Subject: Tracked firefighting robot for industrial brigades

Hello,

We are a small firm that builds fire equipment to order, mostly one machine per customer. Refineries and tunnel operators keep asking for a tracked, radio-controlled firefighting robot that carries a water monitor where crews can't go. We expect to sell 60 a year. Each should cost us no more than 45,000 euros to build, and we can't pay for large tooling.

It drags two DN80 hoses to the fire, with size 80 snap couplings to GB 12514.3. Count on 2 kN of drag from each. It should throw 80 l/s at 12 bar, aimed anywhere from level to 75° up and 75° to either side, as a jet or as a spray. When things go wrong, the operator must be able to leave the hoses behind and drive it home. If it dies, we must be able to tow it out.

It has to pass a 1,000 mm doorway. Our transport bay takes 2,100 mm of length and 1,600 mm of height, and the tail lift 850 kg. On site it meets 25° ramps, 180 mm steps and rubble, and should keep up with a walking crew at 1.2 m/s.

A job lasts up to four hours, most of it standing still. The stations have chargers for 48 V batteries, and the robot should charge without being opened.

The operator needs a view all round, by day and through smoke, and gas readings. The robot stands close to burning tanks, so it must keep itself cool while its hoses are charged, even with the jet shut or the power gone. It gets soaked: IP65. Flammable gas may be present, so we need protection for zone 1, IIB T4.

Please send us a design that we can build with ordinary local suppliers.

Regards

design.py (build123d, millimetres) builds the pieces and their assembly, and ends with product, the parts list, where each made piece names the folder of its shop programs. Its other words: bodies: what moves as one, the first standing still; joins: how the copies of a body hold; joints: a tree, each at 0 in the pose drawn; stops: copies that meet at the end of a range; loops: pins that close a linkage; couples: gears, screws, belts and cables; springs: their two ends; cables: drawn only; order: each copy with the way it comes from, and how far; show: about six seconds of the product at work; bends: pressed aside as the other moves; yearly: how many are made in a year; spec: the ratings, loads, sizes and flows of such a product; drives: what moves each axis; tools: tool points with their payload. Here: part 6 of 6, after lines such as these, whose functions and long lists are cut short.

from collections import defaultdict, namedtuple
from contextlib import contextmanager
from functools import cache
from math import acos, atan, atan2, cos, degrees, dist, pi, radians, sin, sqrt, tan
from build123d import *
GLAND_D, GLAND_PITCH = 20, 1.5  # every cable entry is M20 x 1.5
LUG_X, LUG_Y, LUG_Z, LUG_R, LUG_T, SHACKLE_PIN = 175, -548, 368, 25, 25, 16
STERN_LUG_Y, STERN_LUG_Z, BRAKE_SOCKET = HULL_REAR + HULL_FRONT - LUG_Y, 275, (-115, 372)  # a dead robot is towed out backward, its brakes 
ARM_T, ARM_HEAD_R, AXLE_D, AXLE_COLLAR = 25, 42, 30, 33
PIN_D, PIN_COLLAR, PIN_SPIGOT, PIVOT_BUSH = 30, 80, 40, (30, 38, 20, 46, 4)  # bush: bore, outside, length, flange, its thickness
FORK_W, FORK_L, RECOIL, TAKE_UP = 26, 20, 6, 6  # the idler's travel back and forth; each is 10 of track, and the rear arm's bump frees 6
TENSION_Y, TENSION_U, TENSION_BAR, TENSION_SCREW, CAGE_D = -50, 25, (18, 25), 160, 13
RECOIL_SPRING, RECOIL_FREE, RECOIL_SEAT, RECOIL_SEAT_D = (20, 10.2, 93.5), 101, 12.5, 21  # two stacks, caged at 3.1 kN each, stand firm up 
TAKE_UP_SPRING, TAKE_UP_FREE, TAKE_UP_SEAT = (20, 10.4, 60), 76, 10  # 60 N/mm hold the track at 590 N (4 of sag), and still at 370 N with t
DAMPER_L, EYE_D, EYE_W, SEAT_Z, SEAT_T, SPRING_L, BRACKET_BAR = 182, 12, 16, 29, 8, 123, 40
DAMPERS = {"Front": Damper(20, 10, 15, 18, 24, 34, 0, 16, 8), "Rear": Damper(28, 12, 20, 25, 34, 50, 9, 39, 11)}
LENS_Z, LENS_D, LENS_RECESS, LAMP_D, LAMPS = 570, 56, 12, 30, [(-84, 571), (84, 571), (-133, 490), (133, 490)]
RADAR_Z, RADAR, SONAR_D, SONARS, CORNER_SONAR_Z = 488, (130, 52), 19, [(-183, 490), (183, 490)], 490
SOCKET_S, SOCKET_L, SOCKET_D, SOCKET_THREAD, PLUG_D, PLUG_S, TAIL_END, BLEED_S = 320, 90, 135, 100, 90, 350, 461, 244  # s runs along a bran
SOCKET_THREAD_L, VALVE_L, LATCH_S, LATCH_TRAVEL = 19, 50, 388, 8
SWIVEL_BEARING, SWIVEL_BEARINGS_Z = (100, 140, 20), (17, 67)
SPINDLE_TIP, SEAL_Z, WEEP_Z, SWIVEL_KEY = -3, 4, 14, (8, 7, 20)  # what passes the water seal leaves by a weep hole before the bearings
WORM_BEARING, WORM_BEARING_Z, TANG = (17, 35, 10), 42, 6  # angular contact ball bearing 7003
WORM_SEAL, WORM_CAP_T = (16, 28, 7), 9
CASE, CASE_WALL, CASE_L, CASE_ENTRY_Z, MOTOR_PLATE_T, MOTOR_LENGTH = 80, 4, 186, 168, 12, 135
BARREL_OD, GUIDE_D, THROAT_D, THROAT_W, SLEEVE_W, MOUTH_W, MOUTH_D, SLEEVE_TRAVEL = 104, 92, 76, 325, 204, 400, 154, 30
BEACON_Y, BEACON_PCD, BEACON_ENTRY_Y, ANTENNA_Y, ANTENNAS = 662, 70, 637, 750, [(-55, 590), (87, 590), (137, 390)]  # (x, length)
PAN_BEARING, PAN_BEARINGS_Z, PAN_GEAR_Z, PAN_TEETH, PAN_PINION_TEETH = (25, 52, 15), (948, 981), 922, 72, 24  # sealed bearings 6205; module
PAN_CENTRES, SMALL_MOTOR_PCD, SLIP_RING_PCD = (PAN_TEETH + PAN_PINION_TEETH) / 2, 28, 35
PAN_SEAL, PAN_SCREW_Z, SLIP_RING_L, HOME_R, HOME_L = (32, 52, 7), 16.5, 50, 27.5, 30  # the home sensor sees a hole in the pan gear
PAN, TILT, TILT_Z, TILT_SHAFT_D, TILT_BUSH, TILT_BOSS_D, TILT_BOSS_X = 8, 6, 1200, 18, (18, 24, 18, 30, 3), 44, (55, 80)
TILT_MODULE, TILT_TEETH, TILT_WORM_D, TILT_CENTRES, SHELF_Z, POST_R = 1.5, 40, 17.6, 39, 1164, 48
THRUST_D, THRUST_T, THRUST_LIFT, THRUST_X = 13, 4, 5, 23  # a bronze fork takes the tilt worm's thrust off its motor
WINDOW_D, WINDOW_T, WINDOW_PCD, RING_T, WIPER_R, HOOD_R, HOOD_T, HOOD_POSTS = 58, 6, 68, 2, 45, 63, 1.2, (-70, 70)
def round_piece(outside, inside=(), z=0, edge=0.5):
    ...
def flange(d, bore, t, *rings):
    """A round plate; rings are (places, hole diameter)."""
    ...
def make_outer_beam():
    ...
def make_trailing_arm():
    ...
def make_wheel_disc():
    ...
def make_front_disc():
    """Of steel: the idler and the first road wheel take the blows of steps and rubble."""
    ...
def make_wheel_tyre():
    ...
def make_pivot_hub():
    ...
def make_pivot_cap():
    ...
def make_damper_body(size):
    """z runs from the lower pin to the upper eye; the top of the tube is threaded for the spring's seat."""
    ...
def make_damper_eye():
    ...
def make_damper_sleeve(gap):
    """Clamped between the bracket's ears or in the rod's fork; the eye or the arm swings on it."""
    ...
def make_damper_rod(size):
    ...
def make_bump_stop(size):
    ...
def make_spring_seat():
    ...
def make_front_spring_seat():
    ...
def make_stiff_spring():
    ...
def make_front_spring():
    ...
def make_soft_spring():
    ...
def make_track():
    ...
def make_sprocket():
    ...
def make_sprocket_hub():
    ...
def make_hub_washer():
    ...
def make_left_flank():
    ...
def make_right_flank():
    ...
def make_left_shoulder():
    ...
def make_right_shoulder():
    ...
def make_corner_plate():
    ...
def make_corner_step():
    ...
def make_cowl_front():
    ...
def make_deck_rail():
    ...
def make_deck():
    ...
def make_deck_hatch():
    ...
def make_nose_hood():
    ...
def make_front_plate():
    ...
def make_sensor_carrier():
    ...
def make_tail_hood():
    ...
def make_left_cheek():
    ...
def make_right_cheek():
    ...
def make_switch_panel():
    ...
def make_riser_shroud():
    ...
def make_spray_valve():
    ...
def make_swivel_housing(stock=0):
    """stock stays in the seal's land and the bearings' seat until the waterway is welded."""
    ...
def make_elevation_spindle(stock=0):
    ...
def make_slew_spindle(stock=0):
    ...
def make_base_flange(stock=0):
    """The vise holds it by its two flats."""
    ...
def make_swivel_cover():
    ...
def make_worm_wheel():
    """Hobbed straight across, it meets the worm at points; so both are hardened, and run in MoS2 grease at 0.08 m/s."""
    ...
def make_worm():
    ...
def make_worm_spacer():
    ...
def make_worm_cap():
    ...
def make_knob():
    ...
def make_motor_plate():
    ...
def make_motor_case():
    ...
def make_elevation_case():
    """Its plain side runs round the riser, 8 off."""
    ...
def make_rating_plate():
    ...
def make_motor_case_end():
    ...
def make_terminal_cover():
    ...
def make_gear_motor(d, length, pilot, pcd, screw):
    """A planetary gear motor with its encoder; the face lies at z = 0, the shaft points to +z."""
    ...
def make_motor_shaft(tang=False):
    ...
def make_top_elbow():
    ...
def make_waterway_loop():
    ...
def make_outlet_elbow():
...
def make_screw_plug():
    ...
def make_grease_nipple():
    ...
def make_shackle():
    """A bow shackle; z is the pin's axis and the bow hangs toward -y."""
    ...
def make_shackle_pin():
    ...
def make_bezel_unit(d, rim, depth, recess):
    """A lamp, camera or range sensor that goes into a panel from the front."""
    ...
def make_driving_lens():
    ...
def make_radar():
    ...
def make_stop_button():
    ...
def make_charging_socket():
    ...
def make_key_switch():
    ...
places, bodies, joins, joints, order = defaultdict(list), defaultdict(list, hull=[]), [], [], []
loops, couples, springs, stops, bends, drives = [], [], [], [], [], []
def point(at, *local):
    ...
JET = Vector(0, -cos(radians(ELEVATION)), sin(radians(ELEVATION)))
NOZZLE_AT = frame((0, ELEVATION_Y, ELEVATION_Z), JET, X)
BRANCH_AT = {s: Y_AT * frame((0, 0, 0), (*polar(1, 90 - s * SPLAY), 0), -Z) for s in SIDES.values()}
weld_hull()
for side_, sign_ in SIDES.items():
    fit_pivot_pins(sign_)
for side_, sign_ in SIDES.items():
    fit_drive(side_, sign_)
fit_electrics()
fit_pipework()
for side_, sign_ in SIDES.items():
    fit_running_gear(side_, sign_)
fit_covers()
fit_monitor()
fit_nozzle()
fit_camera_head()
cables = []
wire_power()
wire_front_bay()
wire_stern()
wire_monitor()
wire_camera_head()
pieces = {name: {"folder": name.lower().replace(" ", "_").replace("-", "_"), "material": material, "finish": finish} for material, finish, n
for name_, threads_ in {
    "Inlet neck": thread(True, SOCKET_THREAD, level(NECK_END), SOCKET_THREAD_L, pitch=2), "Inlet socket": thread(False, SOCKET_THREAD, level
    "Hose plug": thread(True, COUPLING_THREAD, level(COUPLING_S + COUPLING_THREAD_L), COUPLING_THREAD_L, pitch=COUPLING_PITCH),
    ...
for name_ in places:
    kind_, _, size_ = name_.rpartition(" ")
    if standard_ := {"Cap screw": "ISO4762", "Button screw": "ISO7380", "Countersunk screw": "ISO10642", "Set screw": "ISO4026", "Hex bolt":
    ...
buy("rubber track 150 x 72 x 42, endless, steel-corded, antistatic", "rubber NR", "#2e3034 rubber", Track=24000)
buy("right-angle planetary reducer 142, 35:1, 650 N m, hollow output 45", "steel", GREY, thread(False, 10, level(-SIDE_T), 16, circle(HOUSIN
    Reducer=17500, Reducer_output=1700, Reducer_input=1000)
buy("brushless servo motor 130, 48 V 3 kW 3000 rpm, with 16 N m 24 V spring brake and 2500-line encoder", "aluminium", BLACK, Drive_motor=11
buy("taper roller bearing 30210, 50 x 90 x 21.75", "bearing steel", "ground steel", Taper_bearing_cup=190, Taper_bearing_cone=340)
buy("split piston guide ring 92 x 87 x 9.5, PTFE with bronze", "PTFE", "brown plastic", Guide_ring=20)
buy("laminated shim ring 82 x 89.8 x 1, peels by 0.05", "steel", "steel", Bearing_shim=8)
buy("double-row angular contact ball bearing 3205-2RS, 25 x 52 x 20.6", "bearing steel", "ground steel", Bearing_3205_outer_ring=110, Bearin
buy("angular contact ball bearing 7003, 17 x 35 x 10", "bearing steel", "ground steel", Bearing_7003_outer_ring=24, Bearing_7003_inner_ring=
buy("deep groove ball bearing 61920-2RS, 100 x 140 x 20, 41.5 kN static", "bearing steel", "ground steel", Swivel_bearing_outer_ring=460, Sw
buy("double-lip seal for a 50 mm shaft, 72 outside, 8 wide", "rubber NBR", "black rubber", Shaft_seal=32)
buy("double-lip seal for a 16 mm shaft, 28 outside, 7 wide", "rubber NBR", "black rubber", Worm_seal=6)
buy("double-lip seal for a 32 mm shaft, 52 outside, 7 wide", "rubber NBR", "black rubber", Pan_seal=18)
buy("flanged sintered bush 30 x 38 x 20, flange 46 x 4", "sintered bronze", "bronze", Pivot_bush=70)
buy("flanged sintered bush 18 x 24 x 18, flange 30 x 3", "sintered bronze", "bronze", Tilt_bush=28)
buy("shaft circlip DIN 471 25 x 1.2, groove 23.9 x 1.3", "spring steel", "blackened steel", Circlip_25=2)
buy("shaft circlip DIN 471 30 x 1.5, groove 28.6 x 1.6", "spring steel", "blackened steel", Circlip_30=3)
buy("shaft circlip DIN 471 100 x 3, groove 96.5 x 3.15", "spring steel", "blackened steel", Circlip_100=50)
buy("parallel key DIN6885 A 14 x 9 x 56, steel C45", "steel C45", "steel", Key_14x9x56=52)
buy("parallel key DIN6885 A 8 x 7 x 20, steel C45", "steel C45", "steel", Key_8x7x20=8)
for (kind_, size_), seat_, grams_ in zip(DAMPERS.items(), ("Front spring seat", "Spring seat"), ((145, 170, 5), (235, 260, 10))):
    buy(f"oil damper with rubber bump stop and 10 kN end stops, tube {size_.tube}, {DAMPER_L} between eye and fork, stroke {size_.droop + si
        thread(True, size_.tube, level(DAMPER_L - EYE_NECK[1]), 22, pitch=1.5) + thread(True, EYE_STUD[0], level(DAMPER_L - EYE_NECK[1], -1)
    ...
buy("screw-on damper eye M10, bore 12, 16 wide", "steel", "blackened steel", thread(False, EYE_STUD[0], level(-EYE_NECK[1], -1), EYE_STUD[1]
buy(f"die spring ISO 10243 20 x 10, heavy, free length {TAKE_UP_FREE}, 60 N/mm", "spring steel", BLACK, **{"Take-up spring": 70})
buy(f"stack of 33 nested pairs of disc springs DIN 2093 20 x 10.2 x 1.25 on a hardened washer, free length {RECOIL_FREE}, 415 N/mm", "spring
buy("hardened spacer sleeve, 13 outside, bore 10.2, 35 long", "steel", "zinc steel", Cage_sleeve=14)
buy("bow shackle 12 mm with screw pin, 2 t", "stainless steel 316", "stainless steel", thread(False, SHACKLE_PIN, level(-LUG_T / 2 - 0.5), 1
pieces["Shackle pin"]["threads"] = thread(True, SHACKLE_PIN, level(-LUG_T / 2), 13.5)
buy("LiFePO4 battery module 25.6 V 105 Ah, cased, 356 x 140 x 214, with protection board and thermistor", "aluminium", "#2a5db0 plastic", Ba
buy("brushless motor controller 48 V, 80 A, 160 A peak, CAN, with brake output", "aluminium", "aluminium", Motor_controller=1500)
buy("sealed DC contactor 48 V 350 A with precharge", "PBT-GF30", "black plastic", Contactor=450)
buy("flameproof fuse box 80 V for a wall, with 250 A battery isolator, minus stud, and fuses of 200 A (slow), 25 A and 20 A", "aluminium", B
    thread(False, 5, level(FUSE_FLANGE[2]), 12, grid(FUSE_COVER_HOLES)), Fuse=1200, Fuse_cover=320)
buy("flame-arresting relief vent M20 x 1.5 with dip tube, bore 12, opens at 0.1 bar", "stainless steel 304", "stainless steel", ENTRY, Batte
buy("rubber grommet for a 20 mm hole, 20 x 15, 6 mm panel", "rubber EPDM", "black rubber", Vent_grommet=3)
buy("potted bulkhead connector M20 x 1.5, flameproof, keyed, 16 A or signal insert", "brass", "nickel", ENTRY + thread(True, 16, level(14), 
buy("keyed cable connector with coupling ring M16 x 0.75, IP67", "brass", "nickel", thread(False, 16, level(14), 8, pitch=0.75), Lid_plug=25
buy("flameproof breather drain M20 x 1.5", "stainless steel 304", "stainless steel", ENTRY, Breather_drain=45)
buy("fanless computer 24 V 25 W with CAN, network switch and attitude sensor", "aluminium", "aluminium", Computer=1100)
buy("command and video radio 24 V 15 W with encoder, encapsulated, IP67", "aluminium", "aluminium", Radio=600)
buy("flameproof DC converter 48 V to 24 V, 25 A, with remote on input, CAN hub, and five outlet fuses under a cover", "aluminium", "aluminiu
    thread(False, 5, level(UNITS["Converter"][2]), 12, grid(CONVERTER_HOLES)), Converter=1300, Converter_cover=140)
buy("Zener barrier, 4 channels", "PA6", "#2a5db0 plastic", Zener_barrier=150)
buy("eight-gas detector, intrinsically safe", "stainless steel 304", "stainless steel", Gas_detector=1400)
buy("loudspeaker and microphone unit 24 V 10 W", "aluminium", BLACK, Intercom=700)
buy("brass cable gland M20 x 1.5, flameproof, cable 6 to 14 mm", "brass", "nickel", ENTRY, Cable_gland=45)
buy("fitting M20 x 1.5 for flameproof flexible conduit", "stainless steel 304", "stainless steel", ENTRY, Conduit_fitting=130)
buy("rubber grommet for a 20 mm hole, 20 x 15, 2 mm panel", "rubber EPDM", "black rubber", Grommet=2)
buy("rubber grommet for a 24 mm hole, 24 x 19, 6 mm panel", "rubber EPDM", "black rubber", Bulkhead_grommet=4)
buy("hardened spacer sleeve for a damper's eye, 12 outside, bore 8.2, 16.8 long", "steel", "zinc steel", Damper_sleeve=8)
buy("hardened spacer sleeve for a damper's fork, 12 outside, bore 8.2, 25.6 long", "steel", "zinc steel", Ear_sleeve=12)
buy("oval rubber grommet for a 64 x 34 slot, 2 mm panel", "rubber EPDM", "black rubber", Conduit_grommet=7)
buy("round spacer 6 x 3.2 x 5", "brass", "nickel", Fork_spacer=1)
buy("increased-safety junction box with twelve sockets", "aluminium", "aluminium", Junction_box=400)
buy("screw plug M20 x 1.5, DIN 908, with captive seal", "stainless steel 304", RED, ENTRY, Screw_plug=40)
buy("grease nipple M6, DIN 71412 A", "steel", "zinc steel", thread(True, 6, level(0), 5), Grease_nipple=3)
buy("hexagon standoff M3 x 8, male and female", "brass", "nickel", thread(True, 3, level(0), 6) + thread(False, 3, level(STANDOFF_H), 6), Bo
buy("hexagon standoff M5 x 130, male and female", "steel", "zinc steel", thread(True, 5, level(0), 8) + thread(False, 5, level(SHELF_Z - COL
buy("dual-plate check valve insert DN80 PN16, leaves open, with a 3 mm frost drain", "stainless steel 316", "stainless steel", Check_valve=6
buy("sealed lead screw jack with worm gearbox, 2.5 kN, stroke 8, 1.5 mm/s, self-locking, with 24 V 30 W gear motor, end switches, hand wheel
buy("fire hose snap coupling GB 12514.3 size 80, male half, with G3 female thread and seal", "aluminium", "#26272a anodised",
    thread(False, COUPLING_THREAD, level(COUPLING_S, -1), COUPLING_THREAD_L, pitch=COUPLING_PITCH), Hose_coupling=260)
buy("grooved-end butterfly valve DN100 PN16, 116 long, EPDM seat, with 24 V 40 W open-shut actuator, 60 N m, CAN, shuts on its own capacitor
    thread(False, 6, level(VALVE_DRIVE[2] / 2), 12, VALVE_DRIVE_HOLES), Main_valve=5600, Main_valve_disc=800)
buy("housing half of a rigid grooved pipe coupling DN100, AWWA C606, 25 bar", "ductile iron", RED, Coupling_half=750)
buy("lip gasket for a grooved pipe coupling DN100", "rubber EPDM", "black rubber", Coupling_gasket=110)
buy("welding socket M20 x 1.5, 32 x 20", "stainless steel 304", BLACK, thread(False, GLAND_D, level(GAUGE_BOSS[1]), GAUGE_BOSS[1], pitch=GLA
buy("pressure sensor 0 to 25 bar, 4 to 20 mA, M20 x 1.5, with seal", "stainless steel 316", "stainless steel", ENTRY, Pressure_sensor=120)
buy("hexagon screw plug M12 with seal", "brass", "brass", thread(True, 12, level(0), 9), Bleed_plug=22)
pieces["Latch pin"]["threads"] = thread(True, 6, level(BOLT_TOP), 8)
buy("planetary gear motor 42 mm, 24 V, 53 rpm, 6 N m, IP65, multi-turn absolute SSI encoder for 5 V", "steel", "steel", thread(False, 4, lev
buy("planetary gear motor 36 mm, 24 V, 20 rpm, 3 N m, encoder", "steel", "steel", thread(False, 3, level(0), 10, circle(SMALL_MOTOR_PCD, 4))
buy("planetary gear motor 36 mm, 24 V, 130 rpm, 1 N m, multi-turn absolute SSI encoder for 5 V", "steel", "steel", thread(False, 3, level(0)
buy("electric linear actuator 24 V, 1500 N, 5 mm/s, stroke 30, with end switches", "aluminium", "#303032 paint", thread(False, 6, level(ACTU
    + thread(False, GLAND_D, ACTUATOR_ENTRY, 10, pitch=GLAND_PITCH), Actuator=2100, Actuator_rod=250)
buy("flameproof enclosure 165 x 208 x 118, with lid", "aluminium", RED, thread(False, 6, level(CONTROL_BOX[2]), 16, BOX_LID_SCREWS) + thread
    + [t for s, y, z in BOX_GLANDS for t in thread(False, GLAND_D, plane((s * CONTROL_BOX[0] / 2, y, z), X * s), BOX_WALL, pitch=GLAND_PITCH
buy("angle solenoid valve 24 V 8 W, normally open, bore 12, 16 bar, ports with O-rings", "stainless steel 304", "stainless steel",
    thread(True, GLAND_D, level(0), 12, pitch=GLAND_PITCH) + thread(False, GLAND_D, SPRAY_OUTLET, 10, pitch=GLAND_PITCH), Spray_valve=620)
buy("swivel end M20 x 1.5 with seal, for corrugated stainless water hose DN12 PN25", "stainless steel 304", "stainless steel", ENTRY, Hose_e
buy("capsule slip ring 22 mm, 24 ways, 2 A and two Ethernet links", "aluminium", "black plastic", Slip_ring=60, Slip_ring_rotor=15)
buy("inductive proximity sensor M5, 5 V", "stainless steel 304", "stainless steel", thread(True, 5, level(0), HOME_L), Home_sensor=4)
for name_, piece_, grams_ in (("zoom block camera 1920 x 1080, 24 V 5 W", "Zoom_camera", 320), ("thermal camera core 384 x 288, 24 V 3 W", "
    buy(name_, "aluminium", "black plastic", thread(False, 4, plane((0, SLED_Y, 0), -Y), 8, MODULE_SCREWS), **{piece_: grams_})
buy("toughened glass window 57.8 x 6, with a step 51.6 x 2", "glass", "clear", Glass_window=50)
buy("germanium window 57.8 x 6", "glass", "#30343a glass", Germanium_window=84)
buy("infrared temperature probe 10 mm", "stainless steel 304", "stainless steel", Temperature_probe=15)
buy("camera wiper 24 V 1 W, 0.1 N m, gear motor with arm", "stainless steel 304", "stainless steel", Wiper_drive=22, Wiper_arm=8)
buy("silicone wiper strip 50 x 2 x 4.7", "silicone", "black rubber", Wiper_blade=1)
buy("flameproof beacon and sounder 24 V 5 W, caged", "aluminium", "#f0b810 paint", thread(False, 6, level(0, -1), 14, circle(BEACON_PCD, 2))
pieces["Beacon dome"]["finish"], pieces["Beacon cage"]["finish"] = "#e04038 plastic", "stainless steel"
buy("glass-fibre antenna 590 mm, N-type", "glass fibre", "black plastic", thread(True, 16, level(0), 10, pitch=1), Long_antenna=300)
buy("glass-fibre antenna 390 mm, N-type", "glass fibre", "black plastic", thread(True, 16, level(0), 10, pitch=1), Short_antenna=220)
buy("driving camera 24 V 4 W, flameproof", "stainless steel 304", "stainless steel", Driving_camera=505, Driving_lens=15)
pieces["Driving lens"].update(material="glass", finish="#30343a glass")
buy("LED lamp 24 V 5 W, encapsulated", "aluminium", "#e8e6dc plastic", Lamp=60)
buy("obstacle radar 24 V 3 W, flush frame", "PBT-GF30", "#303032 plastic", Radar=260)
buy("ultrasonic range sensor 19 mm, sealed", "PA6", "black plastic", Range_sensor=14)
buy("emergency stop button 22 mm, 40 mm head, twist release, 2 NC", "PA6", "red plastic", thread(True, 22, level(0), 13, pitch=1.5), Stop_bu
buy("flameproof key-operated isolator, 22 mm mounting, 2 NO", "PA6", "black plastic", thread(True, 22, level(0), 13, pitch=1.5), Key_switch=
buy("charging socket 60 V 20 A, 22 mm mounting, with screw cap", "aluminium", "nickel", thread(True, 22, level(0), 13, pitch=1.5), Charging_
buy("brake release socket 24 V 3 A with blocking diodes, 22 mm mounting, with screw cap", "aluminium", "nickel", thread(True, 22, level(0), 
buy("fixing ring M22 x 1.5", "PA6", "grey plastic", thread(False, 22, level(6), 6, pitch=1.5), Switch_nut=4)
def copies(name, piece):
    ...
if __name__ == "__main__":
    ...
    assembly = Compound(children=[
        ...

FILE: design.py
        *copies("Take-up spring", flange(*TAKE_UP_SPRING)),  # Take-up spring
        *copies("Locknut M10", make_nut(10)),  # Locknut M10
        *copies("Thin nut M10", make_nut(10, thin=True)),  # Thin nut M10
        *copies("Cap screw M10x160", make_cap_screw(10, TENSION_SCREW)),  # Cap screw M10x160
        *copies("Recoil spring", flange(*RECOIL_SPRING)),  # Recoil spring
        *copies("Cage sleeve", flange(CAGE_D, 10.2, AXLE_COLLAR / 2 + TAKE_UP + RECOIL_SEAT)),  # Cage sleeve
        *copies("Front disc", make_front_disc()),  # Front disc
        *copies("Pivot hub", make_pivot_hub()),  # Pivot hub
        *copies("Pivot bush", make_bush(PIVOT_BUSH)),  # Pivot bush
        *copies("Wheel disc", make_wheel_disc()),  # Wheel disc
        *copies("Wheel tyre", make_wheel_tyre()),  # Wheel tyre
        *copies("Circlip 30", make_circlip(28.6, 36, 1.5)),  # Circlip 30
        *copies("Pivot cap", make_pivot_cap()),  # Pivot cap
        *copies("Cap screw M5x30", make_cap_screw(5, 30)),  # Cap screw M5x30
        *copies("Ear sleeve", make_damper_sleeve(ARM_T + 0.6)),  # Ear sleeve
        *copies("Front damper", make_damper_body(DAMPERS["Front"])),  # Front damper
        *copies("Front damper rod", make_damper_rod(DAMPERS["Front"])),  # Front damper rod
        *copies("Damper eye", make_damper_eye()),  # Damper eye
        *copies("Damper sleeve", make_damper_sleeve(EYE_W + 0.8)),  # Damper sleeve
        *copies("Stiff spring", make_stiff_spring()),  # Stiff spring
        *copies("Front spring", make_front_spring()),  # Front spring
        *copies("Front bump stop", make_bump_stop(DAMPERS["Front"])),  # Front bump stop
        *copies("Rear bump stop", make_bump_stop(DAMPERS["Rear"])),  # Rear bump stop
        *copies("Spring seat", make_spring_seat()),  # Spring seat
        *copies("Front spring seat", make_front_spring_seat()),  # Front spring seat
        *copies("Set screw M4x10", make_set_screw(4, 10)),  # Set screw M4x10
        *copies("Cap screw M8x40", make_cap_screw(8, 40)),  # Cap screw M8x40
        *copies("Trailing arm", make_trailing_arm()),  # Trailing arm
        *copies("Rear damper", make_damper_body(DAMPERS["Rear"])),  # Rear damper
        *copies("Rear damper rod", make_damper_rod(DAMPERS["Rear"])),  # Rear damper rod
        *copies("Soft spring", make_soft_spring()),  # Soft spring
        *copies("Sprocket hub", make_sprocket_hub()),  # Sprocket hub
        *copies("Sprocket", make_sprocket()),  # Sprocket
        *copies("Cap screw M10x30", make_cap_screw(10, 30)),  # Cap screw M10x30
        *copies("Hub washer", make_hub_washer()),  # Hub washer
        *copies("Hex bolt M12x30", make_hex_bolt(12, 30)),  # Hex bolt M12x30
        *copies("Outer beam", make_outer_beam()),  # Outer beam
        *copies("Countersunk screw M6x25", make_countersunk_screw(6, 25)),  # Countersunk screw M6x25
        *copies("Track", make_track()),  # Track
        *copies("Tail hood", make_tail_hood()),  # Tail hood
        *copies("Left cheek", make_left_cheek()),  # Left cheek
        *copies("Right cheek", make_right_cheek()),  # Right cheek
        *copies("Grommet", make_grommet()),  # Grommet
        *copies("Switch panel", make_switch_panel()),  # Switch panel
        *copies("Stop button", make_stop_button()),  # Stop button
        *copies("Switch nut", flange(29, 22, 6)),  # Switch nut
        *copies("Key switch", make_key_switch()),  # Key switch
        *copies("Charging socket", make_charging_socket()),  # Charging socket
        *copies("Button screw M5x10", make_button_screw(5, 10)),  # Button screw M5x10
        *copies("Mast bridge", make_mast_bridge()),  # Mast bridge
        *copies("Pedestal", make_pedestal()),  # Pedestal
        *copies("Pedestal foot", make_pedestal_foot()),  # Pedestal foot
        *copies("Pedestal flange", make_pedestal_flange()),  # Pedestal flange
        *copies("Beacon", make_beacon()),  # Beacon
        *copies("Beacon dome", make_beacon_dome()),  # Beacon dome
        *copies("Beacon cage", make_beacon_cage()),  # Beacon cage
        *copies("Long antenna", make_antenna(ANTENNAS[0][1])),  # Long antenna
        *copies("Short antenna", make_antenna(ANTENNAS[2][1])),  # Short antenna
        *copies("Left flank", make_left_flank()),  # Left flank
        *copies("Corner step", make_corner_step()),  # Corner step
        *copies("Corner plate", make_corner_plate()),  # Corner plate
        *copies("Left shoulder", make_left_shoulder()),  # Left shoulder
        *copies("Deck rail", make_deck_rail()),  # Deck rail
        *copies("Cowl front", make_cowl_front()),  # Cowl front
        *copies("Range sensor", make_bezel_unit(SONAR_D, 26, 18, 0)),  # Range sensor
        *copies("Button screw M5x8", make_button_screw(5, 8)),  # Button screw M5x8
        *copies("Right flank", make_right_flank()),  # Right flank
        *copies("Right shoulder", make_right_shoulder()),  # Right shoulder
        *copies("Deck", make_deck()),  # Deck
        *copies("Deck hatch", make_deck_hatch()),  # Deck hatch
        *copies("Nose hood", make_nose_hood()),  # Nose hood
        *copies("Conduit grommet", make_conduit_grommet()),  # Conduit grommet
        *copies("Front plate", make_front_plate()),  # Front plate
        *copies("Sensor carrier", make_sensor_carrier()),  # Sensor carrier
        *copies("Button screw M5x16", make_button_screw(5, 16)),  # Button screw M5x16
        *copies("Driving camera", make_bezel_unit(LENS_D, 78, 60, LENS_RECESS)),  # Driving camera
        *copies("Driving lens", make_driving_lens()),  # Driving lens
        *copies("Lamp", make_bezel_unit(LAMP_D, 38, 36, 8)),  # Lamp
        *copies("Radar", make_radar()),  # Radar
        *copies("Shackle", make_shackle()),  # Shackle
        *copies("Shackle pin", make_shackle_pin()),  # Shackle pin
        *copies("Top elbow", make_top_elbow()),  # Top elbow
        *copies("Waterway loop", make_waterway_loop()),  # Waterway loop
        *copies("Box plate", make_box_plate()),  # Box plate
        *copies("Swivel housing", make_swivel_housing()),  # Swivel housing
        *copies("O-ring 100x3", make_o_ring(100, 3)),  # O-ring 100x3
        *copies("Grease nipple", make_grease_nipple()),  # Grease nipple
        *copies("Outlet elbow", make_outlet_elbow()),  # Outlet elbow
        *copies("Elevation spindle", make_elevation_spindle()),  # Elevation spindle
        *copies("Nozzle adapter", make_nozzle_adapter()),  # Nozzle adapter
        *copies("O-ring 102x3", make_o_ring(102, 3)),  # O-ring 102x3
        *copies("Swivel cover", make_swivel_cover()),  # Swivel cover
        *copies("O-ring 108x3", make_o_ring(108, 3)),  # O-ring 108x3
        *copies("Swivel bearing inner ring", make_inner_ring(SWIVEL_BEARING)),  # Swivel bearing inner ring
        *copies("Swivel bearing outer ring", make_outer_ring(SWIVEL_BEARING)),  # Swivel bearing outer ring
        *copies("Key 8x7x20", make_key(SWIVEL_KEY)),  # Key 8x7x20
        *copies("Worm wheel", make_worm_wheel()),  # Worm wheel
        *copies("Circlip 100", make_circlip(96.5, 108, 3)),  # Circlip 100
        *copies("Hex bolt M6x20", make_hex_bolt(6, 20)),  # Hex bolt M6x20
        *copies("Worm", make_worm()),  # Worm
        *copies("Bearing 7003 inner ring", make_inner_ring(WORM_BEARING)),  # Bearing 7003 inner ring
        *copies("Bearing 7003 outer ring", make_outer_ring(WORM_BEARING)),  # Bearing 7003 outer ring
        *copies("Worm spacer", make_worm_spacer()),  # Worm spacer
        *copies("Worm cap", make_worm_cap()),  # Worm cap
        *copies("Worm seal", make_lip_seal(WORM_SEAL)),  # Worm seal
        *copies("Cap screw M4x16", make_cap_screw(4, 16)),  # Cap screw M4x16
        *copies("Knob", make_knob()),  # Knob
        *copies("Set screw M5x16", make_set_screw(5, 16)),  # Set screw M5x16
        *copies("Motor plate", make_motor_plate()),  # Motor plate
        *copies("Monitor motor", make_gear_motor(42, MOTOR_LENGTH, 25, 35, 4)),  # Monitor motor
        *copies("Monitor motor shaft", make_motor_shaft(tang=True)),  # Monitor motor shaft
        *copies("Countersunk screw M4x20", make_countersunk_screw(4, 20)),  # Countersunk screw M4x20
        *copies("Motor case", make_motor_case()),  # Motor case
        *copies("Elevation case", make_elevation_case()),  # Elevation case
        *copies("Rating plate", make_rating_plate()),  # Rating plate
        *copies("Motor case end", make_motor_case_end()),  # Motor case end
        *copies("Conduit fitting", make_conduit_fitting()),  # Conduit fitting
        *copies("Screw plug", make_screw_plug()),  # Screw plug
        *copies("Terminal cover", make_terminal_cover()),  # Terminal cover
        *copies("Slew spindle", make_slew_spindle()),  # Slew spindle
        *copies("Base flange", make_base_flange()),  # Base flange
        *copies("Hex bolt M10x30", make_hex_bolt(10, 30)),  # Hex bolt M10x30
        *copies("Riser shroud", make_riser_shroud()),  # Riser shroud
        *copies("O-ring 95x3", make_o_ring(95, 3)),  # O-ring 95x3
        *copies("Control box", make_control_box()),  # Control box
        *copies("Control box lid", make_control_box_lid()),  # Control box lid
        *copies("Cap screw M6x20", make_cap_screw(6, 20)),  # Cap screw M6x20
        *copies("Spray valve", make_spray_valve()),  # Spray valve
        *copies("Hose end", make_conduit_fitting(12)),  # Hose end
        *copies("Spray foot", make_spray_foot()),  # Spray foot
        *copies("Spray head", make_spray_head()),  # Spray head
        *copies("Spray cap", make_spray_cap()),  # Spray cap
        *copies("Nozzle body", make_nozzle_body()),  # Nozzle body
        *copies("Baffle stem", make_baffle_stem()),  # Baffle stem
        *copies("Baffle", make_baffle()),  # Baffle
        *copies("Cap screw M12x130", make_cap_screw(12, 130)),  # Cap screw M12x130
        *copies("Spider", make_spider()),  # Spider
        *copies("Cap screw M12x30", make_cap_screw(12, 30)),  # Cap screw M12x30
        *copies("Actuator clamp", make_actuator_clamp()),  # Actuator clamp
        *copies("Cap screw M6x25", make_cap_screw(6, 25)),  # Cap screw M6x25
        *copies("O-ring 87x3", make_o_ring(87, 3)),  # O-ring 87x3
        *copies("Guide ring", make_guide_ring()),  # Guide ring
        *copies("Pattern sleeve", make_pattern_sleeve()),  # Pattern sleeve
        *copies("Actuator", make_actuator()),  # Actuator
        *copies("Actuator rod", make_actuator_rod()),  # Actuator rod
        *copies("Cap screw M8x50", make_cap_screw(8, 50)),  # Cap screw M8x50
        *copies("Pan carrier", make_pan_carrier()),  # Pan carrier
        *copies("Bearing 6205 inner ring", make_inner_ring(PAN_BEARING)),  # Bearing 6205 inner ring
        *copies("Bearing 6205 outer ring", make_outer_ring(PAN_BEARING)),  # Bearing 6205 outer ring
        *copies("Pan spindle", make_pan_spindle()),  # Pan spindle
        *copies("Pan seal", make_lip_seal(PAN_SEAL)),  # Pan seal
        *copies("Home sensor", round_piece([(5, HOME_L)], z=-HOME_L)),  # Home sensor
        *copies("Breather drain", hex_fitting(GLAND_D, 8, 24, [(20, 14)])),  # Breather drain
        *copies("O-ring 120x2", make_o_ring(120, 2)),  # O-ring 120x2
        *copies("Pan gear", make_pan_gear()),  # Pan gear
        *copies("Set screw M6x8", make_set_screw(6, 8)),  # Set screw M6x8
        *copies("Pan body", make_pan_body()),  # Pan body
        *copies("Pan floor", make_pan_floor()),  # Pan floor
        *copies("Pan motor", make_gear_motor(36, 110, 20, SMALL_MOTOR_PCD, 3)),  # Pan motor
        *copies("Pan motor shaft", make_motor_shaft()),  # Pan motor shaft
        *copies("Cap screw M3x12", make_cap_screw(3, 12)),  # Cap screw M3x12
        *copies("Pan pinion", make_pan_pinion()),  # Pan pinion
        *copies("Set screw M4x5", make_set_screw(4, 5)),  # Set screw M4x5
        *copies("Cap screw M5x16", make_cap_screw(5, 16)),  # Cap screw M5x16
        *copies("Slip ring", make_slip_ring()),  # Slip ring
        *copies("Slip ring rotor", make_slip_ring_rotor()),  # Slip ring rotor
        *copies("Shelf post", make_standoff(5, 8, SHELF_Z - COLUMN_FLOOR, 8)),  # Shelf post
        *copies("Tilt shelf", make_tilt_shelf()),  # Tilt shelf
        *copies("Tilt motor", make_gear_motor(36, 105, 20, SMALL_MOTOR_PCD, 3)),  # Tilt motor
        *copies("Tilt motor shaft", make_motor_shaft()),  # Tilt motor shaft
        *copies("Tilt worm", make_tilt_worm()),  # Tilt worm
        *copies("Fork spacer", flange(6, 3.2, THRUST_LIFT)),  # Fork spacer
        *copies("Thrust fork", make_thrust_fork()),  # Thrust fork
        *copies("Cap screw M3x16", make_cap_screw(3, 16)),  # Cap screw M3x16
        *copies("Set screw M4x6", make_set_screw(4, 6)),  # Set screw M4x6
        *copies("Column", make_column()),  # Column
        *copies("Tilt boss", make_tilt_boss()),  # Tilt boss
        *copies("O-ring 18x3.5", make_o_ring(18, 3.5)),  # O-ring 18x3.5
        *copies("Tilt bush", make_bush(TILT_BUSH)),  # Tilt bush
        *copies("Button screw M4x10", make_button_screw(4, 10)),  # Button screw M4x10
        *copies("Tilt wheel", make_tilt_wheel()),  # Tilt wheel
        *copies("Tilt shaft", make_tilt_shaft()),  # Tilt shaft
        *copies("O-ring 18x2", make_o_ring(18, 2)),  # O-ring 18x2
        *copies("Set screw M5x8", make_set_screw(5, 8)),  # Set screw M5x8
        *copies("Column cap", make_column_cap()),  # Column cap
        *copies("Camera tube", make_camera_tube()),  # Camera tube
        *copies("Camera boss", make_camera_boss()),  # Camera boss
        *copies("Hood post", make_hood_post()),  # Hood post
        *copies("Rear cap", make_rear_cap()),  # Rear cap
        *copies("O-ring 104x2", make_o_ring(104, 2)),  # O-ring 104x2
        *copies("Camera sled", make_camera_sled()),  # Camera sled
        *copies("Thermal camera", make_camera_module(80)),  # Thermal camera
        *copies("Window cap", make_window_cap()),  # Window cap
        *copies("Window gasket", make_window_gasket()),  # Window gasket
        *copies("Germanium window", flange(WINDOW_D - 0.2, 0, WINDOW_T)),  # Germanium window
        *copies("Window guard", make_window_guard()),  # Window guard
        *copies("Countersunk screw M3x8", make_countersunk_screw(3, 8)),  # Countersunk screw M3x8
        *copies("Temperature probe", round_piece([(10, 32)])),  # Temperature probe
        *copies("Camera hood", make_camera_hood()),  # Camera hood
        *copies("Button screw M4x6", make_button_screw(4, 6)),  # Button screw M4x6
        *copies("Set screw M5x12", make_set_screw(5, 12)),  # Set screw M5x12
        *copies("Zoom camera", make_camera_module(100)),  # Zoom camera
        *copies("Glass window", make_glass_window()),  # Glass window
        *copies("Window ring", make_window_ring()),  # Window ring
        *copies("Wiper drive", make_wiper_drive()),  # Wiper drive
        *copies("Wiper arm", make_wiper_arm()),  # Wiper arm
        *copies("Wiper blade", make_wiper_blade()),  # Wiper blade
    ])

product = {
    "name": "Tracked firefighting robot",
    "yearly": 60,
    "pieces": pieces,
    "bodies": bodies,
    "joins": joins,
    "joints": joints,
    "loops": loops,
    "couples": couples,
    "springs": springs,
    "stops": stops,
    "bends": bends,
    "drives": drives,
    "tools": [{"on": "Pattern sleeve-1", "at": point(NOZZLE_AT, 0, 0, MOUTH_W), "payload_kg": 3}],  # the water that stands in the nozzle
    "cables": cables,
    "order": order,
    "show": [
        {"move": {"left track": 360, "right track": 360, "pan": -40, "main valve": 90}, "seconds": 1.5},
        {"move": {"slew": 50, "elevation": -45, "pan": 45, "tilt": 20, "wiper": -90, "main valve": 0}, "seconds": 1.5},
        {"move": {"slew": -50, "pattern": -SLEEVE_TRAVEL, "pan": -55, "tilt": -20, "wiper": 0}, "seconds": 2},
        {"move": {"slew": 0, "elevation": 0, "pattern": 0, "pan": 0, "tilt": 0, "left track": 0, "right track": 0}, "seconds": 1.5},
    ],
    "spec": {
        "size": [900, 1800, 1300], "grams": 787000, "volts": 48, "ip": 65, "run_hours": 4,
        "flows": [{"of": "water", "bar": 12, "in": point(at, 20, 0, TAIL_END - 10), "out": point(NOZZLE_AT, 48, 0, MOUTH_W - 10), "bore": 8, "open": {"main valve": 0}, "shut": {"main valve": 90}} for at in BRANCH_AT.values()],
        "loads": [{"in": "Riser-1", "bar": 16}, {"on": "Nozzle body-1", "newtons": 3900, "way": list(-JET), "at": point(NOZZLE_AT, 0, 0, THROAT_W)},  # the jet's recoil at 80 l/s
                  *[{"on": f"Inlet socket-{k}", "newtons": 2000, "way": [0, 1, 0], "at": point(at, 0, 0, LATCH_S)} for k, at in enumerate(BRANCH_AT.values(), 1)],  # the drag of a hose
                  {"on": "Tow lug-1", "newtons": 5900, "way": [0, -1, 0], "at": [LUG_X, LUG_Y, LUG_Z]},  # enough to skid the robot on locked tracks
                  {"on": "Tow lug-3", "newtons": 5900, "way": [0, 1, 0], "at": [LUG_X, STERN_LUG_Y, STERN_LUG_Z]}],
    },
}
